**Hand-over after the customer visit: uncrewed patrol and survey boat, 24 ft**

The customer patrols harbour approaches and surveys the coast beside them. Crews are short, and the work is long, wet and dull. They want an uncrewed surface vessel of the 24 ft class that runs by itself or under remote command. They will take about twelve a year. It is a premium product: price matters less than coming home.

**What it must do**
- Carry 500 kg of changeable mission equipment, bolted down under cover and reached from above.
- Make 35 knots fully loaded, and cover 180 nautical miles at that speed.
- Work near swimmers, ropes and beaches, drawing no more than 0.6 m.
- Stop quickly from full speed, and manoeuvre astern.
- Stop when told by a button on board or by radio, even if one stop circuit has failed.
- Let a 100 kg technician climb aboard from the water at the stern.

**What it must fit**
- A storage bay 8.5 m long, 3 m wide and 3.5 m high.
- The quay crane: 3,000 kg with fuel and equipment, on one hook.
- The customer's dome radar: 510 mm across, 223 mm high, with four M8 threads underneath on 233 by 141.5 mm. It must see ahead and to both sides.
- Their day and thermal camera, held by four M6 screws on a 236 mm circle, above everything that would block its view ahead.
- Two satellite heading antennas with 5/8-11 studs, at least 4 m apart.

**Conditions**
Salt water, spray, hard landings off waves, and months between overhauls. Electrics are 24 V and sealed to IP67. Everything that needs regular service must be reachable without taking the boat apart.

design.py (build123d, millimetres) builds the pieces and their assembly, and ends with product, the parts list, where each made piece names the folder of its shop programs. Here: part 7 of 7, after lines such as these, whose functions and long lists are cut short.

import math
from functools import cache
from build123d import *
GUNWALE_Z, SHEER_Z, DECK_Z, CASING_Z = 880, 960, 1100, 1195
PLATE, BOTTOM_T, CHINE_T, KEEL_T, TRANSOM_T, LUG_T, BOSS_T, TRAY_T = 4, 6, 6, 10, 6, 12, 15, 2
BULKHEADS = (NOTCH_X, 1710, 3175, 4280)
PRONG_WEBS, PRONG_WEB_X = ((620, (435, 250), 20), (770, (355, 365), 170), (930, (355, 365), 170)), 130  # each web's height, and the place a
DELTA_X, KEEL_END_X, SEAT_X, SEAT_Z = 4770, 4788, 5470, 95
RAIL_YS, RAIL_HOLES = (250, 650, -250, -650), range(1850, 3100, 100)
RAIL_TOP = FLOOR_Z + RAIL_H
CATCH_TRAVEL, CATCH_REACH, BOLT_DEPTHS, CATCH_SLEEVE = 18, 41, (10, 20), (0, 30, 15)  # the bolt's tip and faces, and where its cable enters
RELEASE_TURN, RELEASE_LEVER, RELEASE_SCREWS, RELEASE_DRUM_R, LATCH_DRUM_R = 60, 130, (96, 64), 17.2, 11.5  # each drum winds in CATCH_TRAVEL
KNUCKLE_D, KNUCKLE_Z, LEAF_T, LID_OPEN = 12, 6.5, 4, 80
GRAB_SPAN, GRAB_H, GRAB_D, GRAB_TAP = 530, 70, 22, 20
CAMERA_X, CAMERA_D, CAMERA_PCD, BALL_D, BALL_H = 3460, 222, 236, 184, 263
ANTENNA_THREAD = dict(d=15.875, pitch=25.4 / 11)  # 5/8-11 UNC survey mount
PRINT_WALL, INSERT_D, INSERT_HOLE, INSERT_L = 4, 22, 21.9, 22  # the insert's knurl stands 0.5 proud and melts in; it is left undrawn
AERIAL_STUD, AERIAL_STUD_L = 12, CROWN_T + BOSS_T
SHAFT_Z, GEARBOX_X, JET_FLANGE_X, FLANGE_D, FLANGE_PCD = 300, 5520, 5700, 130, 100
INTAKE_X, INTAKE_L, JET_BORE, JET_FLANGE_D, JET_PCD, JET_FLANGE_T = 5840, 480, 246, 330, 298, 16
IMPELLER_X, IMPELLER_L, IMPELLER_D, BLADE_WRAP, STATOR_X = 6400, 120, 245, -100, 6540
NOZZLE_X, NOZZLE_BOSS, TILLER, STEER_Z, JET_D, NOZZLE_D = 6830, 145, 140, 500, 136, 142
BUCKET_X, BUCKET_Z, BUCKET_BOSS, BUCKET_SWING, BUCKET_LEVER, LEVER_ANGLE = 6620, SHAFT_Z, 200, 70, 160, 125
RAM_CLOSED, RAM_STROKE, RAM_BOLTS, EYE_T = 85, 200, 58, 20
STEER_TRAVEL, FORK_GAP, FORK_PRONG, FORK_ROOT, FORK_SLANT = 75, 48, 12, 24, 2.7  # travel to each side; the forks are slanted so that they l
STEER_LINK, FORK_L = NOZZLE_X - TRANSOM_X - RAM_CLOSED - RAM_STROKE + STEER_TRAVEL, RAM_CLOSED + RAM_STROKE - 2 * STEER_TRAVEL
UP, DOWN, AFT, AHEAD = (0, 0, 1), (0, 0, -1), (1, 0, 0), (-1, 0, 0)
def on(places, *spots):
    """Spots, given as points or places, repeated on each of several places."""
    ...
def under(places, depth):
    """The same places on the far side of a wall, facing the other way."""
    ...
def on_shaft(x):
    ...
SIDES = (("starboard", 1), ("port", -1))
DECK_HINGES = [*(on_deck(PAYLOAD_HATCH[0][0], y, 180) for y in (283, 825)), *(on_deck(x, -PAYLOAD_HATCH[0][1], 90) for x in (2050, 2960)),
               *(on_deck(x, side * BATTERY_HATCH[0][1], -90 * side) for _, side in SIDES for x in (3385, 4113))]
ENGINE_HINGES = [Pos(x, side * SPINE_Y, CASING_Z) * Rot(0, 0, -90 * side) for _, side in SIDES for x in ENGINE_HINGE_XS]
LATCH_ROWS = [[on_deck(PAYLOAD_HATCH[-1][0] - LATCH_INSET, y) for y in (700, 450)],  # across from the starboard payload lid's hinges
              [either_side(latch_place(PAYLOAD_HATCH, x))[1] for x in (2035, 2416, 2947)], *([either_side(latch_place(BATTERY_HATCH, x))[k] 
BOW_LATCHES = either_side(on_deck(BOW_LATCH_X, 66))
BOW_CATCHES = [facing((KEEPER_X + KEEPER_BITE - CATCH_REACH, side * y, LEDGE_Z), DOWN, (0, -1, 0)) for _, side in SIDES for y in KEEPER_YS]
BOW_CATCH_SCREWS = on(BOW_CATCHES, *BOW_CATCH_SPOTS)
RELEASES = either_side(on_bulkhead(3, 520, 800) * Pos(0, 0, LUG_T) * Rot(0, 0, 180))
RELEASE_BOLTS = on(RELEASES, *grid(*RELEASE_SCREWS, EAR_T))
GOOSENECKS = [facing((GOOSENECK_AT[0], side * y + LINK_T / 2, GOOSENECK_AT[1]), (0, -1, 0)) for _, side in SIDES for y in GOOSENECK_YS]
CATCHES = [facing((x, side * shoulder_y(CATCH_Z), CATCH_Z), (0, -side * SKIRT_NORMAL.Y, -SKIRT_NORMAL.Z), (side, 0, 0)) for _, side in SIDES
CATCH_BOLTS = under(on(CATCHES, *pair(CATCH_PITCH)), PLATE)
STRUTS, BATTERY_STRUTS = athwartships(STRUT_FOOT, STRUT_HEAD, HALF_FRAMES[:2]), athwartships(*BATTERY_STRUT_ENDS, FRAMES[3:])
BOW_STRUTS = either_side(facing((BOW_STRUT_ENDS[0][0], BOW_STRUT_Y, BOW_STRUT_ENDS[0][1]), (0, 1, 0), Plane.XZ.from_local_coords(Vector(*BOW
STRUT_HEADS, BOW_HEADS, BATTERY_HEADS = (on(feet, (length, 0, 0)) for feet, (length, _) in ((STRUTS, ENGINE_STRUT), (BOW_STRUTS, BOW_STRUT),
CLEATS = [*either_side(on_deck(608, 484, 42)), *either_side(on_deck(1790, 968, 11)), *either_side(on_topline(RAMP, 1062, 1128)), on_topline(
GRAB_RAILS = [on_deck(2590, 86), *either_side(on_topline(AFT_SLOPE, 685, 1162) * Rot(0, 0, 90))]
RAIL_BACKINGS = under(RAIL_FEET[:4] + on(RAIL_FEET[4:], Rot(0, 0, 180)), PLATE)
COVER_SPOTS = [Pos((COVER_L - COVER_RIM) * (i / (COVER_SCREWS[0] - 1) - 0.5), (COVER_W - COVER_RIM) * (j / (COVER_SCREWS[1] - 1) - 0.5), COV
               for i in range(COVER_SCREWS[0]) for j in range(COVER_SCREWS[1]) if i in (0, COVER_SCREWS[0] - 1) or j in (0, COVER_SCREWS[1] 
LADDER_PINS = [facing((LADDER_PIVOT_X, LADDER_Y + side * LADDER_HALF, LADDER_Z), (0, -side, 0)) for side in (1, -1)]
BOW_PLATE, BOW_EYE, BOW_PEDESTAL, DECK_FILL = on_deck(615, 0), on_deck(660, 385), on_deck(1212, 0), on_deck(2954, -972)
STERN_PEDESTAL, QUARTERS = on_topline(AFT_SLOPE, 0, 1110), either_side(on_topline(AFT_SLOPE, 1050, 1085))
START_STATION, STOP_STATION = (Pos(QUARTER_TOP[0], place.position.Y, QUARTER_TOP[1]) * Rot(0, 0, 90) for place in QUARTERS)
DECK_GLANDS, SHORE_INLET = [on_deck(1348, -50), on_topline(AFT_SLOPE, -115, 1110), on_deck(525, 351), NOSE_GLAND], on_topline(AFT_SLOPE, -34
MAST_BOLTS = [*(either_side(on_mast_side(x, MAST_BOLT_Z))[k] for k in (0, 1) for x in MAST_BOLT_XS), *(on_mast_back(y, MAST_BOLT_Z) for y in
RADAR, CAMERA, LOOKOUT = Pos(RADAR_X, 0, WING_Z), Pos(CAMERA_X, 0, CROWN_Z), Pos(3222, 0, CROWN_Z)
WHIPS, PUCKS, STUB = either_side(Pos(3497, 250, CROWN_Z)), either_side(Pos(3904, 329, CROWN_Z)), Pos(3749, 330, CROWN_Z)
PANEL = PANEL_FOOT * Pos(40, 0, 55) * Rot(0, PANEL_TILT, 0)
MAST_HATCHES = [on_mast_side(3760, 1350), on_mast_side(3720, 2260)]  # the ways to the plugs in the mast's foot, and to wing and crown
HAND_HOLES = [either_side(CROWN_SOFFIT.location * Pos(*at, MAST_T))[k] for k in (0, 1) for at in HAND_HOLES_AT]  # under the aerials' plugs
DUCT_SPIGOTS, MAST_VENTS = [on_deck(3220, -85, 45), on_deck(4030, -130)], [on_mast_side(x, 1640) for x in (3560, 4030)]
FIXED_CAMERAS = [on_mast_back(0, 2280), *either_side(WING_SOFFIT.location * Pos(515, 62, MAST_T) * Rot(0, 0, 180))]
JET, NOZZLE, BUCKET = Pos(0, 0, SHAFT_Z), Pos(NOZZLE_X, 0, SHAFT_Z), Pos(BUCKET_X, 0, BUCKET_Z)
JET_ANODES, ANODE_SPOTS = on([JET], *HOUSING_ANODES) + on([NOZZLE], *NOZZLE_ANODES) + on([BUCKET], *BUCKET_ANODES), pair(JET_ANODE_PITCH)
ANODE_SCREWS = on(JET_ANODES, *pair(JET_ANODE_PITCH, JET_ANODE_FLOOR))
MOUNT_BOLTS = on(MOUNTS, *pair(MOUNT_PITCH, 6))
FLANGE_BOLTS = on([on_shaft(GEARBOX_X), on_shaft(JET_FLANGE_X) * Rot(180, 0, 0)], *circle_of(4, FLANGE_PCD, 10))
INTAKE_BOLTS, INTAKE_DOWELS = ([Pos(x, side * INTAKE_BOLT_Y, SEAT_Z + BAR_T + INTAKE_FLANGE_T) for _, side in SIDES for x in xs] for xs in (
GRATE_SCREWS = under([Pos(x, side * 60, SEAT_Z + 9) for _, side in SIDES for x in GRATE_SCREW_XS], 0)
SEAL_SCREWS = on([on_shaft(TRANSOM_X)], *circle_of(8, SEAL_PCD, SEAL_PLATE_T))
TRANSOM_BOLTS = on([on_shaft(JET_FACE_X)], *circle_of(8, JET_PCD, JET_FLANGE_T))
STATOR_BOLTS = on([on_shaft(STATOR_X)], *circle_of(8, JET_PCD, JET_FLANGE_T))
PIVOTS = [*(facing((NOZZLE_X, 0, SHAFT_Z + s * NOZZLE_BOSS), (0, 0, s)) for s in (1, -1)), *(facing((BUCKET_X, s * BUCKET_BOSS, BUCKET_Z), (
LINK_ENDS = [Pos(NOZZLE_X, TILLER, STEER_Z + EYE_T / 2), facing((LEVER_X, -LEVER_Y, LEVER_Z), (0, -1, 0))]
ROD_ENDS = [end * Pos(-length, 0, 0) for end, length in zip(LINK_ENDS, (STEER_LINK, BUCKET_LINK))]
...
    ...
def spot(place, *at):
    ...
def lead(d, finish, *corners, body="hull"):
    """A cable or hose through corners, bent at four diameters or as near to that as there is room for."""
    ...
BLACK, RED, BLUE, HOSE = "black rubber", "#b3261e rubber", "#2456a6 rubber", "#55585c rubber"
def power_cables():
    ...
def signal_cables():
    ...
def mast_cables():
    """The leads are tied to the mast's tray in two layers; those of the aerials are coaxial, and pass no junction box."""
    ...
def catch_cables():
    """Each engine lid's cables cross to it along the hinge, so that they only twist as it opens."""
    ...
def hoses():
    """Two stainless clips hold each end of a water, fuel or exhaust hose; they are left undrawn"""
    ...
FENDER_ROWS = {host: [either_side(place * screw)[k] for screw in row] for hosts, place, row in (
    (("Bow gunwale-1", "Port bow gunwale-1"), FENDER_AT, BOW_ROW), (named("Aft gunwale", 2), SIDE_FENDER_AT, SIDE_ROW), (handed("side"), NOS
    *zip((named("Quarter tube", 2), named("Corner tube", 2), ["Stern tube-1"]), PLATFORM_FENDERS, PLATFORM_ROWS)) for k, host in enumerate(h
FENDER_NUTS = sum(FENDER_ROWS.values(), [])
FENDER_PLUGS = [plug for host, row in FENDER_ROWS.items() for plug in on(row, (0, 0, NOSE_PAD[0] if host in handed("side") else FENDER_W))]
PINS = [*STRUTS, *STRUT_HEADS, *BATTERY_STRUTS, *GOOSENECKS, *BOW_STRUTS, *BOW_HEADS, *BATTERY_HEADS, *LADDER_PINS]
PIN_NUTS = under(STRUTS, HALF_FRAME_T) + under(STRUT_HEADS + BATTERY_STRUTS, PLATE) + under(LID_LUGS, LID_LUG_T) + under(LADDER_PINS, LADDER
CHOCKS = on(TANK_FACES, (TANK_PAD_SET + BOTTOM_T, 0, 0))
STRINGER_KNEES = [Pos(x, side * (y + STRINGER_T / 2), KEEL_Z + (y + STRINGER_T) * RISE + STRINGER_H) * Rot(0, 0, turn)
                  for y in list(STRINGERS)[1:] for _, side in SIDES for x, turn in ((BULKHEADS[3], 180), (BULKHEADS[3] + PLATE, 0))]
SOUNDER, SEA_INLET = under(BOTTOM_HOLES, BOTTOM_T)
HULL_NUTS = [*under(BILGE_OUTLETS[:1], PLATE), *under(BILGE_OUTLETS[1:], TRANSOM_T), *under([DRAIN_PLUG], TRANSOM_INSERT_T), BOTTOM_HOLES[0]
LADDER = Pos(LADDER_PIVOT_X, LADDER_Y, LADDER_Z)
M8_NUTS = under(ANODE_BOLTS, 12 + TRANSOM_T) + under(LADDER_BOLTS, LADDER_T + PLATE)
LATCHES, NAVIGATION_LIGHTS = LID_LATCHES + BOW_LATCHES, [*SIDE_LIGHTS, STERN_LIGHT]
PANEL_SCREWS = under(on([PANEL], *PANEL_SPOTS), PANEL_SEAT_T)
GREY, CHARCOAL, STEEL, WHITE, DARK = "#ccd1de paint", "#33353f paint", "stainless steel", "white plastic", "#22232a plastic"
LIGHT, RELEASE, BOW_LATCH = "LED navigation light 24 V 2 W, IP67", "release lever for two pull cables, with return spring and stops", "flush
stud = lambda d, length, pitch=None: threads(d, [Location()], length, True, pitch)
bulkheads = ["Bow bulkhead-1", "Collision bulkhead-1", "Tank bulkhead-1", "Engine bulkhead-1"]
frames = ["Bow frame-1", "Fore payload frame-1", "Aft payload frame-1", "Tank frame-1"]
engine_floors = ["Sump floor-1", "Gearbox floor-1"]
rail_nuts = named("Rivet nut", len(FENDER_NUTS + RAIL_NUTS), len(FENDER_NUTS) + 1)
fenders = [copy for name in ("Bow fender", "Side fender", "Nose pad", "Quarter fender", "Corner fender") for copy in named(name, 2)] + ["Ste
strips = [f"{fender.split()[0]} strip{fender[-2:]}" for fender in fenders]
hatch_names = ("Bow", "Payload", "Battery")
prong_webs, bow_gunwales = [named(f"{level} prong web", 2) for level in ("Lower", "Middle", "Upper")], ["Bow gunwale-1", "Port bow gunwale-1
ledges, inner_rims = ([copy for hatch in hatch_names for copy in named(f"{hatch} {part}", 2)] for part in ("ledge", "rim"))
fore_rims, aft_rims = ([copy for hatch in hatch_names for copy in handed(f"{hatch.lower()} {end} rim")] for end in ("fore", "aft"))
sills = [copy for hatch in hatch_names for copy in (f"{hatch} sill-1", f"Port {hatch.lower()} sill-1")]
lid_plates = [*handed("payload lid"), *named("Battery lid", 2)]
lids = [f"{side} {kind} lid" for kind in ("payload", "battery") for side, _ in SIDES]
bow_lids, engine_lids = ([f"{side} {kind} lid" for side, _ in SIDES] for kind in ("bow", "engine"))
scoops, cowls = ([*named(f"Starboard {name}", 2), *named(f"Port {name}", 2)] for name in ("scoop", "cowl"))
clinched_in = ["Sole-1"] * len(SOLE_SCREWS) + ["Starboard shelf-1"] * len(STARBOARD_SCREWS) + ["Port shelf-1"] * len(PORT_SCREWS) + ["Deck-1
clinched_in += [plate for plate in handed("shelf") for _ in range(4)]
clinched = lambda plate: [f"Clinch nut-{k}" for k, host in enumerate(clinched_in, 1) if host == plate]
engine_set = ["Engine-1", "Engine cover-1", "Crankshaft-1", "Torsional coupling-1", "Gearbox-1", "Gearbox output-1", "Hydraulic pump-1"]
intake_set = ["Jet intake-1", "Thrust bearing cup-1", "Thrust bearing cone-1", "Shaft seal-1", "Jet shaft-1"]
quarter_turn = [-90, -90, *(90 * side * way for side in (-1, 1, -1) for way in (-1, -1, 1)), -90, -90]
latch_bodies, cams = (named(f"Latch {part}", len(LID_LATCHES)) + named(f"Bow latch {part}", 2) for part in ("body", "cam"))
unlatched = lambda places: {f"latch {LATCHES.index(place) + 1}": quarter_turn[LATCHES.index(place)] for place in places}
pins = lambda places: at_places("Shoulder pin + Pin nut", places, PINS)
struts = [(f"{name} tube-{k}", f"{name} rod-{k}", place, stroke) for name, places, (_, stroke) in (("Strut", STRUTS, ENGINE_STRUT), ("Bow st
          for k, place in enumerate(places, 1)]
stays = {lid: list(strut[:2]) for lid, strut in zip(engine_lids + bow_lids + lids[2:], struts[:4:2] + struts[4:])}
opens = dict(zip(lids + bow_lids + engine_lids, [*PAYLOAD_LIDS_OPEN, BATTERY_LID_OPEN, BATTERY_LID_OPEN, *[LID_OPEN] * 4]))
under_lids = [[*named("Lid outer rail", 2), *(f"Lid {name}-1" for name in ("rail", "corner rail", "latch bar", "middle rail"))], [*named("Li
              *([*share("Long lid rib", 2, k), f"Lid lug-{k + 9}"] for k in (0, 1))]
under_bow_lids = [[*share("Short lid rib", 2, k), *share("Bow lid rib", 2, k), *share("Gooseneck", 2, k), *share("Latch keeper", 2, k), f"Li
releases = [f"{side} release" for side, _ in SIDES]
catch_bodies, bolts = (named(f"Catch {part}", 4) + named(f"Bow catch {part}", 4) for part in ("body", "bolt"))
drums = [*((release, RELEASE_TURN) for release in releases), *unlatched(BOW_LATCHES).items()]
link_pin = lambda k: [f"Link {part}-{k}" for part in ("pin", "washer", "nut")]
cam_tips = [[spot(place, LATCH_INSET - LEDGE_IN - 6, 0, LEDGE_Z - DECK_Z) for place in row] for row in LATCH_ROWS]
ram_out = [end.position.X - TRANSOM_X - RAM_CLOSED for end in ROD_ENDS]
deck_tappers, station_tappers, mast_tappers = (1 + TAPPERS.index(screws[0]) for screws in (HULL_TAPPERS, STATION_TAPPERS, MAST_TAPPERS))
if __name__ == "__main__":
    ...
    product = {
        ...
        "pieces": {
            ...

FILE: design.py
            "Heading antenna": bought("GNSS survey antenna with 5/8-11 stud, IP67", WHITE, 450, threads=stud(ANTENNA_THREAD["d"], 20, ANTENNA_THREAD["pitch"])),
            "Antenna insert": bought("knurled heat-set insert 5/8-11", "brass", 34, material="brass C360", threads=threads(ANTENNA_THREAD["d"], [Location()], INSERT_L, pitch=ANTENNA_THREAD["pitch"])),
            "Whip base": bought("mesh radio antenna with M12 base, IP67", "#ccd1de plastic", 160, threads=stud(AERIAL_STUD, AERIAL_STUD_L)),
            "Whip": bought("mesh radio antenna with M12 base, IP67", DARK, 140),
            "Stub antenna": bought("cellular stub antenna M12, IP67", DARK, 90, threads=stud(AERIAL_STUD, AERIAL_STUD_L)),
            "Patch antenna": bought("adhesive patch antenna, IP67", "#ccd1de plastic", 110),
            "Patch cap": bought("adhesive patch antenna, IP67", "#4a5068 plastic", 20),
            "Light pole": bought("all-round pole light 24 V 3 W, IP67", DARK, 260),
            "Pole lamp": bought("all-round pole light 24 V 3 W, IP67", WHITE, 90),
            "Beacon": bought("amber LED beacon 24 V 6 W, IP67", "#f59a1b plastic", 180),
            "Horn": bought("compact horn 24 V 50 W, IP67", "chrome", 320),
            "Navigation light": bought(LIGHT, DARK, 130),
            "Green lens": bought(LIGHT, "#1f8f4a plastic", 15),
            "Red lens": bought(LIGHT, "#b01e3c plastic", 15),
            "White lens": bought(LIGHT, WHITE, 15),
            "Stern camera": bought("fixed stern camera 24 V 5 W, IP67", DARK, 420),
            "Side camera": bought("fixed side camera 24 V 4 W, IP67", DARK, 160),
        },
        "bodies": {
            "hull": [],
            "crankshaft": ["Crankshaft-1", "Torsional coupling-1"],
            "impeller": ["Gearbox output-1", "Drive shaft-1", *named("Flange bolt", 8), "Jet shaft-1", "Thrust bearing cone-1", "Impeller key-1", "Impeller-1", "Impeller nut-1"],
            "nozzle": ["Steering nozzle-1", *named("Pivot pin", 2), "Jet anode-3", *named("Anode screw", 6, 5)],
            "steering link": [*named("Steering link", 2), *share("Link bush", 4, 0), *link_pin(1), *link_pin(3)],
            "steering ram": ["Ram rod-1"],
            "bucket": ["Reverse bucket-1", *named("Bucket bush", 2), *named("Jet anode", 5, 4), *named("Anode screw", 10, 7)],
            "bucket link": [*named("Bucket link", 2), *share("Link bush", 4, 1), *link_pin(2), *link_pin(4)],
            "bucket ram": ["Ram rod-2"],
            "radar": ["Radar antenna-1"],
            "camera pan": ["Camera yoke-1", *named("Tilt motor", 2)],
            "camera tilt": ["Camera ball-1", "Camera window-1"],
            "ladder": ["Ladder-1", *named("Ladder tread", 3)],
            **{lid: [lid_plates[k], *under_lids[k], *at_places("Latch body + Latch bezel", LATCH_ROWS[k], LATCHES), *pins([BATTERY_HEADS[k - 2]] if k > 1 else []),
                     *share("Deck hinge flap", 2, k), *share("Deck hinge screw", 4, k), *share("Deck hinge nut", 4, k)] for k, lid in enumerate(lids)},
            **{lid: [f"Bow lid-{k + 1}", *under_bow_lids[k], *pins([BOW_HEADS[k]])] for k, lid in enumerate(bow_lids)},
            **{lid: [handed("engine lid")[k], *scoops[2 * k:2 * k + 2], *cowls[2 * k:2 * k + 2], *pins(STRUT_HEADS[2 * k:2 * k + 2]), *share("Engine hinge flap", 3, k), *share("Catch screw", 4, k), *share("Cowl screw", 6, k),
                     *(copy for name in ("Scoop cheek", "Spray lip", "Cowl end", "Cowl divider", "Engine lid rib", "Catch body") for copy in share(name, 2, k)), *share("Engine hinge screw", 6, k), *share("Engine hinge nut", 6, k)] for k, lid in enumerate(engine_lids)},
            **{f"latch {k}": [copy] for k, copy in enumerate(cams, 1)},
            **{f"catch {k}": [copy] for k, copy in enumerate(bolts, 1)},
            **{release: [f"Release lever-{k}"] for k, release in enumerate(releases, 1)},
            **{f"{body} {k}": [copy] for k, strut in enumerate(struts, 1) for body, copy in zip(("strut", "strut rod"), strut)},
        },
        "joins": [
            # Pulsed MIG: plate seams and bulkheads all round, frames and stringers in stitches; bars over three times the plate's thickness are preheated
            *joined("weld", [*bulkheads, *frames, *handed("bottom"), *named("Aft bottom", 2), *named("Pump bracket", len(PUMPS)), "Stem post-1"], "Keel-1"),
            *(weld for other in ("Bow bulkhead-1", "Deck-1") for weld in joined("weld", ["Stem post-1", "Bow eye knee-1"], other)),
            *joined("weld", ["Bow eye knee-1", "Deck-1"], "Bow eye backing-1"),
            ["Sump pump pad-1", "Delta plate-1", "weld"],
            *(weld for plate in ("bottom", "chine", "side", "shoulder") for rib in bulkheads + frames for weld in joined("weld", handed(plate), rib)),
            *(weld for plate in ("bottom", "chine", "side", "shoulder") for weld in joined("weld", handed(plate), named(f"Aft {plate}", 2))),
            *(weld for a, b in (("bottom", "chine"), ("chine", "side")) for weld in joined("weld", handed(a) + named(f"Aft {a}", 2), handed(b) + named(f"Aft {b}", 2))),
            *(weld for plate in ("side", "shoulder") for weld in joined("weld", handed(plate) + named(f"Aft {plate}", 2), bow_gunwales + named("Aft gunwale", 2))),
            *joined("weld", named("Aft gunwale", 2) + handed("notch wall") + named("Prong top", 2), bow_gunwales * 3),
            *joined("weld", handed("notch wall"), "Bow bulkhead-1"),
            *(weld for webs, shell in zip(prong_webs, (handed("bottom"), handed("side"), bow_gunwales)) for other in (handed("notch wall"), "Bow bulkhead-1", shell) for weld in joined("weld", webs, other)),
            *joined("weld", named("Prong top", 2), handed("shoulder")),
            *joined("weld", [copy for name in ("Inner", "Middle", "Outer") for copy in named(f"{name} stringer", 2)], handed("bottom") * 3),
            *(weld for name in ("Inner", "Middle", "Outer") for rib in (*frames[1:], *bulkheads[1:3]) for weld in joined("weld", named(f"{name} stringer", 2), rib)),
            *joined("weld", [*(copy for name in ("Inner stringer", "Middle stringer", "Outer stringer", "Engine girder", "Tank bay tray", "Engine bay tray", "Mast beam") for copy in named(name, 2)), *bow_gunwales, "Sole-1", *handed("shelf")], "Engine bulkhead-1"),
            *joined("weld", [*(copy for name in ("Aft bottom", "Aft chine", "Aft side", "Aft gunwale", "Transom post", "Middle stringer", "Outer stringer", "Engine bay tray") for copy in named(name, 2)),
                             *named("Platform beam", 4), *named("Platform knee", 4), *handed("shelf"), "Transom insert-1", "Platform-1", "Casing-1"], "Transom-1"),
            *joined("weld", [*(copy for name in ("Aft bottom", "Engine girder", "Engine bed", "Transom post") for copy in named(name, 2)), "Platform knee-1", "Platform knee-3", "Jet seat-1", "Transom beam-1"], "Transom insert-1"),

            *(weld for other in (named("Engine bed", 2), "Transom beam-1") for weld in joined("weld", named("Transom post", 2), other)),
            *(weld for name in ("Aft bottom", "Engine girder", "Engine bed") for floor in engine_floors for weld in joined("weld", named(name, 2), floor)),
            ["Sump floor-1", "Keel-1", "weld"],
            *joined("weld", [*named("Stringer knee", len(STRINGER_KNEES)), *named("Engine bed", 2), *named("Release pad", 2)], "Engine bulkhead-1"),
            *joined("weld", named("Stringer knee", len(STRINGER_KNEES)), [f"{name} stringer-{k}" for name in ("Middle", "Outer") for k in (1, 1, 2, 2)]),
            *(weld for k, plate in enumerate(handed("shelf")) for weld in joined("weld", share("Half frame", 3, k), plate)),
            *(weld for name in ("Engine girder", "Engine bed", "Aft bottom", "Aft side", "Middle stringer", "Outer stringer") for weld in joined("weld", named("Half frame", 6), [f"{name}-1"] * 3 + [f"{name}-2"] * 3)),
            *joined("weld", named("Engine bed", 2) + named("Aft bottom", 2), named("Engine girder", 2) * 2),
            *joined("weld", [*named("Aft bottom", 2), "Delta plate-1"], "Jet seat-1"),
            *joined("weld", named("Aft bottom", 2), "Delta plate-1"),
            *joined("weld", [*named("Payload rail", 4), "Deck beam-1", *named("Lid lug", 4)], "Collision bulkhead-1"),
            *joined("weld", named("Lid lug", 6, 5), "Bow frame-1"),
            *(weld for other in (*bulkheads[2:], "Sole-1") for weld in joined("weld", named("Sole bearer", 4), other)),
            *joined("weld", named("Vent pipe", 2), named("Vent flange", 2)),
            *joined("weld", named("Antenna boss", 3), "Crown plate-1"),
            *joined("weld", [*named("Payload rail", 4), "Deck beam-1", "Sole-1", *named("Mast beam", 2), *named("Tank bay tray", 2)], "Tank bulkhead-1"),
            *(weld for rib in frames[1:3] for weld in joined("weld", named("Payload rail", 4), rib)),
            *(weld for other in ("Collision bulkhead-1", "Deck-1", named("Outer stringer", 2)) for weld in joined("weld", named("Lifting lug", 2), other)),
            *joined("weld", named("Stern lifting lug", 2), "Transom-1"),
            *(weld for k, bar in enumerate(named("Strap bearer", 4)) for weld in joined("weld", share("Sole bearer", 2, k % 2), bar)),
            *joined("weld", ["Cross tray-1", "Mast tray-1", "Tank tray-1", "Tank tray-1"], ["Tank bulkhead-1", "Port mast shell-1", *named("Mast beam", 2)]),
            *joined("weld", [*named("Battery tray", 3), *named("Tank chock", len(CHOCKS)), *named("Chock face", len(CHOCKS)), "Tank frame-1"], "Sole-1"),
            *joined("weld", named("Tank chock", len(CHOCKS)), named("Chock face", len(CHOCKS))),
            *joined("weld", [*bulkheads, *handed("shoulder"), "Deck beam-1", *named("Mast beam", 2), *named("Mast side step", 2), "Mast back step-1", "Casing-1"], "Deck-1"),
            *(weld for walls in (inner_rims, fore_rims, aft_rims, sills) for other in ("Deck-1", ledges) for weld in joined("weld", walls, other)),
            *joined("weld", fore_rims + aft_rims, inner_rims * 2),
            *joined("weld", fore_rims + aft_rims + sills + ledges, handed("shoulder") * 12),  # all round each scupper, from outside
            *(weld for hatch in hatch_names for weld in joined("weld", named(f"{hatch} coaming", 2), named(f"{hatch} ledge", 2))),
            *joined("weld", [*named("Engine rim", 2), *handed("shoulder"), *named("Aft shoulder", 2)], "Casing-1"),
            *joined("weld", named("Engine rim", 2) + named("Spine bar", 2), named("Engine ledge", 2) * 2),
            *joined("weld", named("Engine rim", 2), named("Aft shoulder", 2)),
            *joined("weld", [*named("Quarter tube", 2), *named("Corner tube", 2), "Stern tube-1", *named("Platform beam", 4), "Cover ring-1"], "Platform-1"),
            *joined("weld", [*named("Corner tube", 2), *named("Platform beam", 4)], "Stern tube-1"),
            *joined("weld", named("Quarter tube", 2) * 2, named("Corner tube", 2) + named("Aft gunwale", 2)),
            *joined("weld", named("Platform knee", 4), named("Platform beam", 4)),
            *joined("weld", ["Tank front-1", "Tank back-1", *named("Tank baffle", 2), "Tank top-1"], "Tank tub-1"),
            *joined("weld", ["Tank front-1", "Tank back-1", *named("Tank baffle", 2), *named("Tank boss", 2), *named("Vent boss", 2), *named("Tank port", 3), "Tank neck-1"], "Tank top-1"),
            *(weld for other in ("Mast back-1", "Wing top-1", "Crown plate-1", named("Wing soffit", 2), named("Crown soffit", 2)) for weld in joined("weld", handed("mast shell"), other)),
            [*handed("mast shell"), "weld"],
            *joined("weld", ["Wing top-1", *named("Wing soffit", 2), "Mast back-1"], "Wing fascia-1"),
            *joined("weld", ["Crown plate-1", *named("Crown soffit", 2)], "Crown fascia-1"),
            *(weld for k, plate in enumerate(lid_plates) for weld in joined("weld", under_lids[k], plate)),
            *(weld for bar, rails in (("outer rail-1", ("rail-1", "middle rail-1", "outer rail-2")), ("latch bar-1", ("rail-1", "middle rail-1", "corner rail-1")), ("outer rail-2", ("corner rail-1",)),
                                      ("end bar-1", ("rail-2", "rail-3")), ("end bar-2", ("rail-2", "rail-3")), ("spur-1", ("rail-3",)))
              for weld in joined("weld", [f"Lid {rail}" for rail in rails], f"Lid {bar}")),
            *(weld for k in (0, 1) for weld in joined("weld", under_bow_lids[k], f"Bow lid-{k + 1}")),
            *(weld for k, lid in enumerate(handed("engine lid")) for weld in joined("weld", [*scoops[2 * k:2 * k + 2], *share("Scoop cheek", 2, k), *share("Engine lid rib", 2, k)], lid)),
            *joined("weld", named("Scoop cheek", 4) + named("Spray lip", 4), scoops * 2),
            *joined("weld", named("Cowl end", 4) + named("Cowl divider", 4), cowls + [cowls[k] for k in (1, 1, 3, 3)]),  # TIG
            *joined("weld", named("Ladder hoop", 2), named("Ladder base", 2)),  # TIG
            # Marine polyurethane adhesive, over primer on rubber. Screwed fittings that pierce hull, deck or mast are bedded in sealant,
            # and threads without a lock nut are set in locking compound; neither is listed as a join
            *joined("glue", cowls, scoops),
            *(bond for hatch in hatch_names for bond in joined("glue", named(f"{hatch} gasket", 2), named(f"{hatch} coaming", 2))),
            *joined("glue", named("Engine gasket", 2), named("Engine ledge", 2)),
            *joined("glue", named("Inspection hatch", 7), [bulkheads[k] for k in (1, 3, 3, 2, 3)] + ["Starboard mast shell-1"] * 2),  # the ring is bonded and its lid screws out; drawn as one
            *joined("glue", named("Hand hole cover", 4), [f"Crown soffit-{k}" for k in (1, 1, 2, 2)]),
            ["Pickup plate-1", "Deck-1", "glue"],
            *joined("glue", fenders, list(FENDER_ROWS)),  # bedded in sealant under their screws
            *joined("glue", named("Fender plug", len(FENDER_NUTS)), [fender for fender, row in zip(fenders, FENDER_ROWS.values()) for _ in row]),
            *joined("glue", named("Side foam", 8), ["Aft side-1"] * 4 + ["Aft side-2"] * 4),
            *joined("glue", named("Bow foam", 2), "Collision bulkhead-1"),
            *joined("glue", named("Tank pad", 2), "Sole-1"),
            *joined("glue", named("Chock pad", len(CHOCKS)), ["Tank front-1"] * 2 + ["Tank back-1"] * 2 + ["Tank tub-1"] * 4),
            *joined("glue", [*named("Cable transit", len(TRANSITS)), *named("Hose grommet", 3), "Fill grommet-1", "Vent grommet-1"],
                    [bulkheads[BULKHEADS.index(round(place.position.X))] for place in (*TRANSITS, *GROMMETS, FILL_GROMMET, VENT_GROMMET)]),
            *joined("glue", named("Deck gland", 4), ["Deck-1", "Casing-1", "Deck-1", "Crown fascia-1"]),
            ["Gland blank-1", "Deck gland-3", "glue"],
            *joined("glue", named("Patch antenna", 2), "Crown plate-1"),
            *(bond for a, b in (("Bilge fan", "Vent pipe"), ("Fan hood", "Bilge fan"), ("Fan seal", "Fan hood")) for bond in joined("glue", named(a, 2), named(b, 2))),
            *joined("glue", named("Tank pad", 4, 3) + named("Strap pad", 3), named("Tank strap", 2) + named("Battery strap", 3)),
            *joined("clamp", named("Terminal fuse", 3), named("Battery", 3)),
            *joined("press", named("Clinch nut", len(clinched_in)), clinched_in),
            *joined("press", named("Intake dowel", len(INTAKE_DOWELS)), "Jet seat-1"),
            *joined("crimp", rail_nuts, [rail for rail in named("Payload rail", 4) for _ in RAIL_HOLES]),
            *joined("crimp", named("Rivet nut", len(FENDER_NUTS)), [host for host, row in FENDER_ROWS.items() for _ in row]),
            *joined("press", named("Antenna insert", 2), ["Bow pedestal-1", "Stern pedestal-1"]),  # melted in
            *joined("press", named("Link bush", 8), [f"{name} link-{k}" for name in ("Steering", "Bucket") for k in (1, 1, 2, 2)]),
            *joined("press", named("Pivot bush", 2) + named("Bucket bush", 2), ["Jet stator-1"] * 2 + ["Reverse bucket-1"] * 2),
        ],
        "joints": [
            hinge("impeller", "hull", on_shaft(IMPELLER_X + IMPELLER_L / 2)),
            hinge("crankshaft", "hull", on_shaft(GEARBOX_X - 395)),
            hinge("nozzle", "hull", NOZZLE, range=[-30, 30]),
            hinge("bucket", "hull", BUCKET, (0, 1, 0), range=[0, BUCKET_SWING]),
            *(hinge(f"{name} link", part, end) for name, part, end in zip(("steering", "bucket"), ("nozzle", "bucket"), LINK_ENDS)),
            slide("steering ram", "hull", RAMS[0], UP, range=[FORK_L - RAM_CLOSED - ram_out[0], RAM_STROKE - ram_out[0]]),
            slide("bucket ram", "hull", RAMS[1], UP, range=[-ram_out[1], RAM_STROKE - ram_out[1]]),
            hinge("radar", "hull", RADAR * Pos(0, 0, 50)),
            hinge("camera pan", "hull", CAMERA * Pos(0, 0, 80)),
            hinge("camera tilt", "camera pan", CAMERA * Pos(0, 0, BALL_H), (0, 1, 0), range=[-90, 90]),
            hinge("ladder", "hull", LADDER, (0, 1, 0), range=[0, 270], holds_by="hand"),
            *(hinge(lid, "hull", DECK_HINGES[2 * k] * Pos(0, 0, KNUCKLE_Z), (0, 1, 0), range=[0, opens[lid]], holds_by=stays.get(lid, "hand"), after=unlatched(LATCH_ROWS[k])) for k, lid in enumerate(lids)),
            *(hinge(lid, "hull", GOOSENECKS[2 * k], DOWN, range=[0, LID_OPEN], holds_by=stays[lid], after=unlatched([BOW_LATCHES[k]])) for k, lid in enumerate(bow_lids)),
            *(hinge(lid, "hull", ENGINE_HINGES[3 * k + 1] * Pos(0, 0, KNUCKLE_Z), (0, 1, 0), range=[0, LID_OPEN], holds_by=stays[lid], after={releases[k]: RELEASE_TURN}) for k, lid in enumerate(engine_lids)),
            *(hinge(f"latch {k + 1}", host, place, range=sorted((0, quarter_turn[k])), holds_by=[latch_bodies[k], cams[k]])
              for k, (host, place) in enumerate((host, place) for host, row in zip([*lids, "hull"], [*LATCH_ROWS, BOW_LATCHES]) for place in row)),
            *(hinge(release, "hull", place, DOWN, range=[0, RELEASE_TURN], holds_by=[f"Release base-{k}", f"Release lever-{k}"]) for k, (release, place) in enumerate(zip(releases, RELEASES), 1)),
            *(slide(f"catch {k + 1}", [*engine_lids, "hull", "hull"][k // 2], place, (0, 1, 0), range=[0, CATCH_TRAVEL], holds_by=[catch_bodies[k], bolts[k]]) for k, place in enumerate(CATCHES + BOW_CATCHES)),
            *(hinge(f"strut {k}", "hull", place) for k, (_, _, place, _) in enumerate(struts, 1)),
            *(slide(f"strut rod {k}", f"strut {k}", place * Pos(0, 0, 14), AFT, range=[-5, stroke]) for k, (_, _, place, stroke) in enumerate(struts, 1)),
        ],
        "loops": [pinned("steering link", "steering ram", ROD_ENDS[0]), pinned("bucket link", "bucket ram", ROD_ENDS[1]),
                  *(pinned(f"strut rod {k}", lid, place) for k, (lid, place) in enumerate(zip([engine_lids[j // 2] for j in range(4)] + bow_lids + lids[2:], STRUT_HEADS + BOW_HEADS + BATTERY_HEADS), 1))],
        "couples": [{"follows": "crankshaft", "drive": "impeller", "ratio": 1, "between": ["Torsional coupling-1", "Gearbox output-1"], "unit": True},  # with the clutch in
                    *({"follows": f"catch {2 * k + j}", "drive": joint, "ratio": CATCH_TRAVEL / turn, "cable": True} for k, (joint, turn) in enumerate(drums) for j in (1, 2))],
        "stops": [{"joint": "ladder", "at": 0, "between": ["Ladder tread-1", "Platform-1"]}, {"joint": "ladder", "at": 270, "between": ["Ladder-1", "Stern fender-1"]},
                  {"joint": "steering ram", "at": -STEER_TRAVEL, "between": ["Steering link-1", "Transom insert-1"]}, {"joint": "steering ram", "at": STEER_TRAVEL, "between": ["Ram rod-1", "Ram barrel-1"]},
                  *({"joint": lid, "at": opens[lid], "between": strut} for lid, strut in stays.items())],
        # The engine's pump gives 12 l/min from idle up; both rams at full speed take 11.7. Rated is at 75 bar, peak at the relief valve's 90.
        # A port relief valve holds the steering ram's cap end to 55 bar, so that it pushes no harder than it pulls and a blocked nozzle keeps its tiller.
        # Pulling at full lock, a ram gives the tiller 690 N m against the stream's 360. Pushing, it gives the bucket 1,230 N m at the ends of its swing,
        # against the 1,130 N m with which 13.9 kN of jet lift it at full power and 35 knots.
        # The jet gives 5.7 kN net at 35 knots, against 5.2 kN of drag with full load.
        "drives": [{"joint": "impeller", "by": ["Engine-1", "Crankshaft-1"], "rated": 460, "peak": 560, "speed": 22800},
                   {"joint": "nozzle", "by": ["Ram barrel-1", "Ram rod-1"], "rated": 690, "peak": 830, "speed": 25, "brake": True},
                   {"joint": "bucket", "by": ["Ram barrel-2", "Ram rod-2"], "rated": 1230, "peak": 1480, "speed": 35, "brake": True},
                   {"joint": "radar", "by": ["Radar motor-1", "Radar antenna-1"], "rated": 0.3, "peak": 0.6, "speed": 360},
                   {"joint": "camera pan", "by": ["Pan motor-1", "Camera yoke-1"], "rated": 1, "peak": 2, "speed": 60},
                   {"joint": "camera tilt", "by": ["Tilt motor-1", "Camera ball-1"], "rated": 1, "peak": 2, "speed": 60}],
        "tools": [{"on": "Payload rail-3", "at": [2450, RAIL_YS[2], RAIL_TOP], "payload_kg": 500}],
        "balances": True,  # it floats, 500 to 520 deep at the transom; ashore it needs a cradle
        # Each battery has a 300 A fuse on its plus post.
        # 12 V start rail: Battery-1 and the 130 A alternator, by an isolator in the power panel; 70 mm2 to the starter and engine controller.
        # 24 V service rail: Battery-2 and -3 in series, by isolator and 125 A fuse, charged from the start rail or the shore inlet. Two-wire, no hull return.
        #   30 A on 10 mm2 to Junction box-1: starboard fan, both engine bay pumps, fuel valve, level sender, and Junction box-2 with the port fan, clutch valve and engine gateway.
        #   20 A to Junction box-3: radar, ball camera, fixed cameras, satellite panel, lights, beacons and horn, each on its own lead up the mast.
        #   5 A to the control board, 10 A to the computer, 5 A to the radio unit, 5 A to each of the three forward bilge pumps.
        #   The junction boxes fuse every lead, switch fans, clutch, lights and horn on orders over CAN, and report fuel level and a discharged extinguisher.
        # 230 V, 16 A: from the shore inlet by a residual-current breaker to the charger alone; its earth goes to the hull on a screw of its own.
        # 3.3 V, 0.5 A: from the board's own converter, for its microcontroller, CAN transceiver and the rams' position sensors.
        # Two trunks join the board to Junction box-2: four valve coils (1 A each, pulse-width driven), two ram sensors, CAN, sounder, start station, both stop loops and run contact.
        # One cable carries CAN, both stop loops and the run signal on to Junction box-1. The bus is terminated there and in Junction box-3; the engine's own lies behind the isolated gateway.
        # The stop station, the radio stop and the extinguisher's switch each have two contacts, one in each of two loops; the board's watchdog breaks both.
        # Loop A holds the stop relay, which feeds the hydraulic valves and lets fans, clutch and fuel valve run. Loop B holds the engine relay, whose dry contact closes the engine's own 12 V run line.
        # Either stops the boat alone. The microcontroller reads both loops, the stop relay's contact and, over CAN, the engine's run line, and refuses a start if they disagree.
        # Both relays stay down until it is told to start again.
        # Five coaxial leads run from the radio unit through the aerial plate to the whips (mesh and stop radio), the stub and the patch antennas.
        "cables": [*power_cables(), *signal_cables(), *mast_cables(), *catch_cables(), *hoses(),
                   lead(8, BLACK, spot(STOP_STATION, 36, 0, 40), spot(GRAB_RAILS[2], GRAB_SPAN / 2, 0, GRAB_H + 35), spot(GRAB_RAILS[2], 205, 0, GRAB_H + GRAB_D / 2))],  # lanyard of the stop station
        "order": [
            {"put": ["Keel-1"]},
            put(bulkheads + frames, UP, 300),
            put([copy for name in ("Inner", "Middle", "Outer") for copy in named(f"{name} stringer", 2)], DOWN, 300),
            {"group": "transom", "steps": [{"put": ["Transom-1"]}, put("Transom insert-1", AHEAD, 50)]}, put("@transom", AFT, 100),
            put(named("Engine girder", 2), UP, 1100),
            put(named("Half frame", 6), UP, 1100),
            put([*named("Stringer knee", len(STRINGER_KNEES)), *named("Pump bracket", len(PUMPS)), "Stem post-1"], UP, 1100),
            *(step for copies in (bow_gunwales, named("Aft gunwale", 2), handed("chine"), named("Aft chine", 2)) for step in from_outboard(copies, 400)),
            put(handed("bottom"), DOWN, 400),
            put(named("Aft bottom", 2), DOWN, 400),
            put("Jet seat-1", UP, 1100),
            put("Delta plate-1", UP, 1100),
            put(engine_floors, UP, 1100),
            put(named("Engine bed", 2), UP, 1100),
            put(named("Transom post", 2), UP, 800), put("Transom beam-1", UP, 500),
            *from_outboard(handed("side"), 400), *from_outboard(named("Aft side", 2), 400),
            put(handed("notch wall"), AHEAD, 500),
            *(route(web, (0, 0, SHEER_Z + 5 - z), (0, 50 * side, 0), (0, 0, 300)) for webs, (z, *_) in zip(prong_webs, PRONG_WEBS) for web, (_, side) in zip(webs, SIDES)),
            put(named("Payload rail", 4), UP, 800), put(rail_nuts, UP, 800),
            put([*named("Lifting lug", 2), *named("Lid lug", 6), *named("Sole bearer", 4), "Bow eye knee-1", "Sump pump pad-1", "Cross tray-1"], UP, 1100),
            put(named("Strap bearer", 4), UP, 800),
            *(step for plate in ("Sole-1", *handed("shelf")) for step in ({"group": plate[:-2], "steps": [{"put": [plate]}, put(clinched(plate), DOWN, 10)]}, put(f"@{plate[:-2]}", UP, 800))),
            *(route(f"Tank bay tray-{k}", (0, -250 * side, 0), (0, 0, 800)) for k, (_, side) in enumerate(SIDES, 1)),
            put([*named("Engine bay tray", 2), *named("Battery tray", 3), *named("Stern lifting lug", 2), *named("Release pad", 2)], UP, 800),
            put(named("Tank pad", 2), UP, 800),
            {"group": "tank top", "steps": [{"put": ["Tank top-1"]}, put([*named("Tank boss", 2), *named("Vent boss", 2), *named("Tank port", 3)], UP, 30), *fit("Tank neck", [NECK], 120)]},
            {"group": "tank", "steps": [{"put": ["Tank tub-1"]}, put(named("Tank baffle", 2), UP, 450), put(["Tank front-1", "Tank back-1"], UP, 450), put("@tank top", UP, 60),
                                        put(["Hose elbow-1", "Vent elbow-1", "Level sender-1"], UP, 30)]},
            put("@tank", UP, 800),
            *(put(named(name, len(CHOCKS)), UP, 800) for name in ("Chock face", "Tank chock", "Chock pad")),
            put(named("Tank pad", 4, 3), UP, 400),
            put(named("Tie rod", 4), UP, 800), put(named("Strap nut", 4), UP, 800), put(named("Tank strap", 2), UP, 400),
            *(put(share("Strap nut", 4, k), UP, 400) for k in (1, 2)),
            {"group": "mast beams", "steps": [{"put": ["Tank tray-1"]}, put(named("Mast beam", 2), UP, 50)]},
            put("@mast beams", UP, 200),
            put("Deck beam-1", UP, 200),
            {"group": "deck", "steps": [{"put": ["Deck-1"]}, *(put(copies, DOWN, 50) for copies in (inner_rims, fore_rims + aft_rims, sills, ledges, "Bow eye backing-1")),
                                        put([copy for hatch in hatch_names for copy in named(f"{hatch} coaming", 2)], UP, 50),
                                        put([*named("Mast side step", 2), "Mast back step-1"], UP, 50), put(clinched("Deck-1"), DOWN, 10)]},
            put("@deck", UP, 300),
            {"group": "casing", "steps": [{"put": ["Casing-1"]}, put(clinched("Casing-1"), DOWN, 10), *(put(named(name, 2), DOWN, 300) for name in ("Engine rim", "Engine ledge", "Spine bar"))]},
            put("@casing", UP, 300),
            *from_outboard(handed("shoulder"), 300, 1), *from_outboard(named("Aft shoulder", 2), 300, 1),
            put(named("Prong top", 2), UP, 200),
            put(named("Platform knee", 4), AFT, 200),
            put(named("Platform beam", 4), AFT, 900),
            put("Stern tube-1", AFT, 100),
            put(named("Quarter tube", 2), DOWN, 200),
            put(named("Corner tube", 2), DOWN, 200),
            put("Platform-1", UP, 300),
            put("Cover ring-1", DOWN, 100),
            # Painted, then fitted out
            put("Fuel pickup-1", UP, 700), *stow("Fuel valve", [FUEL_VALVE], 20, size=(60, 20)), put("Pickup plate-1", UP, 20),
            route(intake_set, (-40, 0, 0), (0, 0, 110), (-680, 0, 0), (0, 0, 310), (0, 480, 0), (0, 0, 900)),
            *(route(named(name, len(places)), (0, 0, 400), (-300, 0, 0), (0, 0, 1000)) for name, places in (("Intake bolt", INTAKE_BOLTS), ("Intake dowel", INTAKE_DOWELS))),
            put("Intake grate-1", DOWN, 150), *fit("Grate screw", GRATE_SCREWS, 150),
            put("Transom seal-1", AFT, 1200), put("Seal plate-1", AFT, 1200), *fit("Seal screw", SEAL_SCREWS, 1200),
            put(["Impeller housing-1", "Wear ring-1"], AFT, 500),
            *round_the_jet("Transom screw", TRANSOM_BOLTS, 0.4),
            put("Impeller key-1", UP, 20),
            put("Impeller-1", AFT, 300),
            put("Impeller nut-1", AFT, 120),
            {"group": "stator", "steps": [{"put": ["Jet stator-1", "Water bearing-1"]}, *fit("Pivot bush", PIVOTS[:2], 30, way=-1), put("Steering nozzle-1", AFT, 100), *fit("Pivot pin", PIVOTS[:2], 80)]},
            put("@stator", AFT, 200),
            *round_the_jet("Stator screw", STATOR_BOLTS, 1),
            {"group": "bucket", "steps": [{"put": ["Reverse bucket-1"]}, *fit("Bucket bush", PIVOTS[2:], 35, way=-1)]},
            put("@bucket", AFT, 700),
            *fit("Bucket pin", PIVOTS[2:], 110),
            *fit("Jet anode", JET_ANODES, 30), *fit("Anode screw", ANODE_SCREWS, 35),
            *stow("Ram barrel + Ram rod", RAMS, -450, size=(200, 60)),
            *fit("Ram bolt", RAM_SCREWS, 40),
            *(step for k, (copy, way) in enumerate(zip(named("Steering link", 2) + named("Bucket link", 2), ((0, 0, 60), (700, 0, 0), (0, -60, 0), (0, 0, 60)))) for step in (
                {"group": f"link {k + 1}", "steps": [{"put": [copy]}, put(share("Link bush", 2, k), Plane(LINK_ENDS[k // 2]).z_dir, 15)]}, route(f"@link {k + 1}", way))),
            *fit("Link pin", LINK_PINS, 65), *fit("Link washer", LINK_PINS, 22, way=-1), *fit("Link nut", LINK_PINS, 20, way=-1),
            *fit("Skin fitting", [SEA_INLET], 60), *fit("Depth sounder", [SOUNDER], 70), *fit("Bilge outlet", BILGE_OUTLETS, 80), *fit("Drain plug", [DRAIN_PLUG], 40),
            *stow("Hull nut", HULL_NUTS[:5], 75, size=(40, 40)), *stow("Hull nut", HULL_NUTS[5:6], 30, 6, sidestep=-28, rise=150, size=(40, 40)),
            *stow("Hull nut", HULL_NUTS[6:], 100, 7, rise=400, size=(40, 40)), *stow("Seacock", BOTTOM_HOLES[1:], 100, rise=400, size=(60, 120)),
            put([*named("Anode", 2), "Exhaust outlet-1"], AFT, 80),
            *fit("Through bolt", ANODE_BOLTS, 35), *stow("Lock nut", M8_NUTS[:4], 280, sidestep=-200, rise=350), *stow("Lock nut", M8_NUTS[4:6], 60, 5),

            *stow("Inspection hatch", PORTHOLES[4:], 60, 5, rise=400, size=(40, 130)),
            *stow("Bilge pump", PUMPS, 480, size=(80, 60)), *stow("Sump pump", [SUMP_PUMP], 450, size=(60, 120)), *stow("Tapping screw", PUMP_TAPPERS + SUMP_TAPPERS, 490),
            route("Drive shaft-1", (-10, 0, 0), (0, 0, 400), (0, 300, 0), (0, 0, 900)),
            *stow("Flange bolt", FLANGE_BOLTS[4:], 30, 5, sidestep=100),
            {"group": "engine", "steps": [{"put": engine_set}, *(step for k in range(1, 5) for step in (
                {"group": f"mount {k}", "steps": [{"put": [f"Engine mount-{k}"]}, put(f"Levelling nut-{k}", UP, 70)]}, put(f"@mount {k}", DOWN, 200))),
                *(route(named("Levelling nut", 6 + 2 * k, 5 + 2 * k), (0, 0, 30), (0, 200 * side, 0)) for k, (_, side) in enumerate(SIDES))]},
            route("@engine", (-10, 0, 0), (0, 0, 345), (220, 0, 0), (0, 480, 0), (0, 0, 900)),
            *stow("Mount bolt", MOUNT_BOLTS, 240, sidestep=250),
            *stow("Flange bolt", FLANGE_BOLTS[:4], 30, sidestep=100),
            route("Shaft guard-1", (0, 0, 400), (0, 480, 0), (0, 0, 900)),
            put(named("Guard bolt", 4), UP, 25),
            *stow("Side foam", SIDE_FOAMS, 20, rise=220, size=(180, 150)),
            *(route(f"Bow foam-{k}", (0, 0, 20), (-150, 0, 0), (0, 70 * side, 0), (0, 0, 700)) for k, (_, side) in enumerate(SIDES, 1)),
            *stow("Cable transit", TRANSITS[:-1], 60, size=(20, 70)), *stow("Cable transit", TRANSITS[-1:], 60, len(TRANSITS), rise=-80, size=(20, 70)), *stow("Hose grommet", GROMMETS, 60, size=(20, 40)),
            *stow("Fill grommet", [FILL_GROMMET], 60, size=(20, 50)), *stow("Vent grommet", [VENT_GROMMET], 60, size=(20, 50)),
            *stow("Release base + Release lever", RELEASES, 60, size=(60, 70)), *stow("Unit screw", RELEASE_BOLTS, 60, 1 + len(UNIT_SCREWS)),
            *stow("Hydraulic pack", [HYDRAULICS_AT], 60, size=(220, 120)),
            *(step for name, places in (("Muffler", [MUFFLER_AT]), ("Sea strainer", [STRAINER_AT]), ("Fuel filter", [FILTER_AT]), ("Junction box", JUNCTIONS[:2]),
                                        ("Extinguisher", [EXTINGUISHER_AT]), ("Engine gateway", [GATEWAY_AT]), ("Battery", BATTERIES), ("Power panel", [POWER_AT])) for step in stow(name, places, 250, size=(220, 120))),
            *stow("Strap pad", STRAP_PADS, 50, size=(110, 30)), *stow("Battery strap", BATTERIES, 250, size=(220, 30)), *stow("Terminal fuse", FUSES, 60, size=(30, 20)), put("Earth lug-1", UP, 700),
            *(step for k in (1, 2) for step in ({"group": f"vent {k}", "steps": [{"put": [f"Vent flange-{k}"]}, put(f"Vent pipe-{k}", UP, 20), put(f"Bilge fan-{k}", UP, 40)]}, put(f"@vent {k}", UP, 800))),
            put(named("Vent screw", len(VENT_SCREWS)), UP, 30), put(named("Fan hood", 2), UP, 250), put(named("Fan seal", 2), UP, 100),
            put("Junction box-3", UP, 50), put(named("Unit screw", len(UNIT_SCREWS), len(UNIT_SCREWS) - 1), UP, 100),
            *stow("Unit screw", UNIT_SCREWS[:-6], 400), *stow("Unit screw", PORT_SCREWS[-4:], 240, len(UNIT_SCREWS) - 5),
            put(named("Shock mount", 4), UP, 30),
            {"group": "electronics", "steps": [
                {"put": ["Control box-1"]}, put(named("Board spacer", 4), UP, 60), put("Control board-1", UP, 60), put(named("Board screw", 4), UP, 50), *fit("Panel socket", BOX_SOCKETS, 20),
                put("Control box gasket-1", UP, 20), put("Control box lid-1", UP, 20), put(named("Case screw", 6), UP, 20), put("Equipment tray-1", DOWN, 20),
                put(["Perception computer-1", "Radio unit-1", "Inertial unit-1"], UP, 100), put(named("Case screw", 6 + len(CASE_SCREWS), 7), DOWN, 20)]},
            put("@electronics", UP, 700),
            put(named("Tray screw", 4), UP, 20),
            *fit("Cleat", CLEATS, 30), *fit("Grab rail", GRAB_RAILS, 30), *fit("Deck gland", DECK_GLANDS[:3], 30), *fit("Quarter bracket", QUARTERS, 30), *fit("Stern pedestal + Shore inlet", [STERN_PEDESTAL], 50),
            put(["Bow eye-1", "Bow socket-1", "Deck fill-1", "Bow pedestal-1", "Gland blank-1", "Aerial plate-1", *named("Duct spigot", 2)], UP, 120),
            *fit("Eye bolt", EYE_BOLTS, 120), *stow("Eye nut", EYE_NUTS, 25, rise=-70), *stow("Fill elbow", [DECK_FILL], -40, size=(100, 60)), *stow("Rail backing", RAIL_BACKINGS, 25, rise=-70, size=(60, 60)),
            *(step for a, b, aft in ((0, 2, 0), (2, 4, 300), (4, len(CLEATS), 0)) for step in (
                *stow("Cleat backing", under(CLEATS[a:b], PLATE), 25, a + 1, rise=-70, aft=aft, size=(80, 80)), *stow("Cleat bolt", CLEAT_BOLTS[2 * a:2 * b], 30, 2 * a + 1, rise=-60, aft=aft))),
            *stow("Deck bolt", DECK_BOLTS, 25, rise=-70),
            *fit("Tapping screw", HULL_TAPPERS, 20, deck_tappers), *fit("Bracket washer", BRACKET_SCREWS, 20), *fit("Bracket screw", BRACKET_SCREWS, 20),
            put(named("Antenna insert", 2), UP, 30),
            put([*named("Heading antenna", 2), "Stop station-1", "Stop button-1", "Start station-1", "Start button-1"], UP, 40),
            *fit("Tapping screw", STATION_TAPPERS, 20, station_tappers),
            {"group": "mast", "steps": [
                {"put": ["Port mast shell-1"]}, put("Mast tray-1", (0, 1, 0), 400), put("Starboard mast shell-1", (0, 1, 0), 100), put("Mast back-1", AFT, 100), *from_outboard(named("Wing soffit", 2), 100), *from_outboard(named("Crown soffit", 2), 100),
                put("Wing fascia-1", AHEAD, 300), put("Wing top-1", AHEAD, 1400), put("Crown fascia-1", AHEAD, 300),
                {"group": "crown", "steps": [{"put": ["Crown plate-1"]}, put(named("Antenna boss", 3), DOWN, 20)]}, put("@crown", UP, 50),
                put(["Radar base-1", "Radome-1", "Radar motor-1", "Radar transceiver-1", "Radar antenna-1"], UP, 50), put(named("Radar bolt", 4), DOWN, 250),
                put(["Camera riser-1", "Camera base-1", "Pan motor-1", "Camera yoke-1", *named("Tilt motor", 2), "Camera ball-1", "Camera window-1"], UP, 50), put(named("Camera screw", 4), UP, 20),
                route("Horn-1", (0, 0, 30), (0, -600, 0)), put("Deck gland-4", AHEAD, 200),
                put(["Lookout camera-1", "Light pole-1", "Pole lamp-1", "Stub antenna-1", *named("Beacon", 2)], UP, 30), *fit("Whip base + Whip", WHIPS, 30), *fit("Patch antenna + Patch cap", PUCKS, 30),
                *(put([f"Navigation light-{k}", f"{colour} lens-1"], Plane(place).z_dir, 30) for k, (colour, place) in enumerate(zip(("Green", "Red", "White"), NAVIGATION_LIGHTS), 1)),
                *fit("Stern camera", FIXED_CAMERAS[:1], 30), *fit("Side camera", FIXED_CAMERAS[1:], 30), *fit("Mast vent", MAST_VENTS, 40), *fit("Tapping screw", MAST_TAPPERS, 20, mast_tappers),
                {"group": "terminal", "steps": [{"put": ["Panel foot-1"]}, *fit("Satellite panel", [PANEL], 30), *fit("Panel washer", PANEL_SCREWS, 90), *fit("Panel screw", PANEL_SCREWS, 90)]},
                put("@terminal", UP, 50), put(named("Foot washer", 4), UP, 20), put(named("Foot bolt", 4), UP, 20),
                *fit("Inspection hatch", MAST_HATCHES, 30, 6), *fit("Hand hole cover", HAND_HOLES, 20)]},
            put("@mast", UP, 300),
            *fit("Mast bolt", MAST_BOLTS, 25),
            put([copy for hatch in hatch_names for copy in named(f"{hatch} gasket", 2)], UP, 50),
            *from_outboard(named("Engine gasket", 2), 50, 1),
            *(step for k, lid in enumerate(bow_lids) for step in (
                put(stays[lid], UP, 600), *pin_up(BOW_STRUTS[k], rise=150, via=PORTHOLES[0]),
                {"group": lid, "steps": [{"put": [f"Bow lid-{k + 1}"]}, *(put(copy, DOWN, 80) for copy in under_bow_lids[k])]},
                {**route(f"@{lid}", (-160, 0, 0), (0, 0, 250)), "turn": {"at": xyz(GOOSENECKS[2 * k].position), "axis": [0, 1, 0], "angle": 45}})),
            *stow("Bow latch body + Bow latch cam", BOW_LATCHES, -100, size=(50, 50), via=PORTHOLES[0]),
            *stow("Bow catch body + Bow catch bolt", on(BOW_CATCHES, Rot(-90, 0, 0)), 20, rise=-100, size=(70, 50), via=PORTHOLES[0]),
            *stow("Bow catch screw", BOW_CATCH_SCREWS, 100, via=PORTHOLES[0]),
            put(at_places("Latch bezel", BOW_LATCHES, LATCHES), UP, 20),
            *(step for place in GOOSENECKS + BOW_HEADS for step in pin_up(place, rise=-160, via=PORTHOLES[0])),
            *(step for k, (lid, (_, side)) in enumerate(zip(engine_lids, SIDES)) for step in (
                *({"group": f"cowl {j + 1}", "steps": [{"put": [cowls[j]]}, put(f"Cowl end-{j + 1}", (0, side, 0), 30), *[put(share("Cowl divider", 2, k), DOWN, 150)] * (j % 2)]} for j in (2 * k, 2 * k + 1)),
                {"group": lid, "steps": [
                    {"put": [handed("engine lid")[k]]}, put(scoops[2 * k:2 * k + 2], DOWN, 250), put([*share("Scoop cheek", 2, k), *share("Engine lid rib", 2, k)], DOWN, 250),
                    put(share("Spray lip", 2, k), UP, 150), *(put(f"@cowl {j + 1}", UP, 100) for j in (2 * k, 2 * k + 1)), put(share("Cowl screw", 6, k), UP, 20),
                    *fit("Catch body + Catch bolt", CATCHES[2 * k:2 * k + 2], 30, 2 * k + 1), *fit("Catch screw", CATCH_BOLTS[4 * k:4 * k + 4], 25, 4 * k + 1),
                    put(share("Engine hinge leaf", 3, k) + share("Engine hinge flap", 3, k), UP, 30), put(share("Engine hinge screw", 6, k), UP, 25), put(share("Engine hinge nut", 6, k), DOWN, 15),
                    route(share("Strut tube", 2, k) + share("Strut rod", 2, k), (0, 0, -400)),
                    *(route(at_places(name, STRUT_HEADS[2 * k:2 * k + 2], PINS), (x, 0, 0), (0, 0, -400)) for name, x in (("Shoulder pin", -60), ("Pin nut", 20)))]},
                route(f"@{lid}", Plane(CATCHES[2 * k]).y_dir * 25, (0, 0, 500)),
                put(share("Engine hinge screw", 6, k + 2), UP, 25),
                *(step for place in STRUTS[2 * k:2 * k + 2] for step in pin_up(place, via=PORTHOLES[k + 1])))),
            *stow("Inspection hatch", PORTHOLES[:3], 60, size=(40, 130)),
            *(step for lid, place, (_, side) in zip(lids[2:], BATTERY_STRUTS, SIDES) for step in (route(stays[lid], (-40, 0, 0), (0, -120 * side, 0), (0, 0, 400), (0, 1000 * side, 0)), *pin_up(place, rise=120, via=PORTHOLES[3]))),
            *(step for k, side in ((2, 1), (3, -1), (0, 1), (1, -1)) for step in (
                *(stow("Inspection hatch", PORTHOLES[3:4], 60, 4, size=(40, 130)) if k == 0 else []),
                {"group": lids[k], "steps": [
                    {"put": [lid_plates[k]]}, *(put(copy, DOWN, 50) for copy in under_lids[k]), put(at_places("Latch body + Latch cam", LATCH_ROWS[k], LATCHES), DOWN, 30), put(at_places("Latch bezel", LATCH_ROWS[k], LATCHES), UP, 20),
                    put(share("Deck hinge leaf", 2, k) + share("Deck hinge flap", 2, k), UP, 30), put(share("Deck hinge screw", 4, k), UP, 25), put(share("Deck hinge nut", 4, k), DOWN, 20)]},
                {**route(f"@{lids[k]}", (0, -25 * side, 1) if k else (-25, 0, 1), (0, 0, 200), (0, 1500 * side, 0)),
                 "turn": {"at": xyz(cam_tips[k][0]), "axis": xyz((cam_tips[k][-1] - cam_tips[k][0]).normalized()), "angle": -2 * side}},
                route(share("Deck hinge screw", 4, k + 4), (0, 0, 150), (0, 1500 * side, 0)),
                *(pin_up(BATTERY_HEADS[k - 2], rise=-130, via=PORTHOLES[3]) if k > 1 else []))),
            *fit("Rivet nut", FENDER_NUTS, 30),
            # The bow fenders are soaped and pulled over their bent strips; the straight strips are pushed in from an end
            *({"group": fender, "steps": [{"put": [strip]}, {"put": [fender], "along": strip}]} for fender, strip in zip(fenders[:2], strips)),
            *({"group": fender, "steps": [{"put": [fender]}, route(strip, (row[-1].position - row[0].position) * 3)]} for fender, strip, row in list(zip(fenders, strips, FENDER_ROWS.values()))[2:]),
            *from_outboard([f"@{fender}" for fender in fenders[:2]], 200, aft=-0.5),
            *(put(f"@{fender}", AHEAD if "Nose" in fender else Plane(row[0]).z_dir, 100) for fender, row in list(zip(fenders, FENDER_ROWS.values()))[2:]),
            *fit("Fender screw", FENDER_NUTS, 80), *fit("Fender plug", FENDER_PLUGS, 20),
            {"group": "cover", "steps": [{"put": ["Square cover-1"]}, put("Sonar adapter-1", DOWN, 20), put(named("Adapter bolt", 4), UP, 25)]},
            put("@cover", UP, 50),
            put(named("Cover screw", len(COVER_SPOTS)), UP, 25),
            *(step for k in (1, 2) for step in ({"group": f"handrail {k}", "steps": [{"put": [f"Ladder base-{k}"]}, put(f"Ladder hoop-{k}", UP, 50)]}, put(f"@handrail {k}", UP, 50))),
            put(named("Ladder bolt", 4), UP, 25), *fit("Lock nut", M8_NUTS[6:], 15, 7),
            put(["Ladder-1", *named("Ladder tread", 3)], UP, 350),
            *fit("Shoulder pin", LADDER_PINS, 35, len(PINS) - 1), *fit("Pin nut", PIN_NUTS[-2:], 20, len(PINS) - 1),
        ],
        "show": [{"move": dict.fromkeys(releases, RELEASE_TURN), "seconds": 0.2},
                 {"move": {**dict.fromkeys(engine_lids, 70), "impeller": 360, "radar": 180}, "seconds": 1.2},
                 {"move": {**dict.fromkeys(engine_lids, 0), "impeller": 1080, "radar": 540, "camera pan": 40}, "seconds": 1.2},
                 {"move": {**dict.fromkeys(releases, 0), "impeller": 1800, "radar": 900, "camera pan": 90, "nozzle": 30}, "seconds": 1.2},
                 {"move": {"impeller": 3240, "radar": 1620, "camera pan": -45, "camera tilt": 45, "nozzle": -30}, "seconds": 2.4},
                 {"move": {"impeller": 4320, "radar": 2160, "camera pan": 0, "camera tilt": -15, "nozzle": 0, "bucket": BUCKET_SWING}, "seconds": 2}],
        "carries": [{"on": named("Payload rail", 4), "newtons": 4900}, {"on": ["Platform-1"], "newtons": 1000}],
        "spec": {"size": [7300, 2590, None], "grams": 1650000,
                 "volts": 24, "ip": 67,  # of the electrics; the engine bay breathes through its scoops
                 "loads": [{"joint": joint, "newton_metres": torque} for joint, torque in (("impeller", 560), ("nozzle", 360), ("bucket", 1130))],
                 "flows": [{"of": "water", "bar": 4, "in": [INTAKE_X, 20, SEAT_Z + 40], "out": [NOZZLE_X + 130, 0, SHAFT_Z], "bore": 25}]},
    }
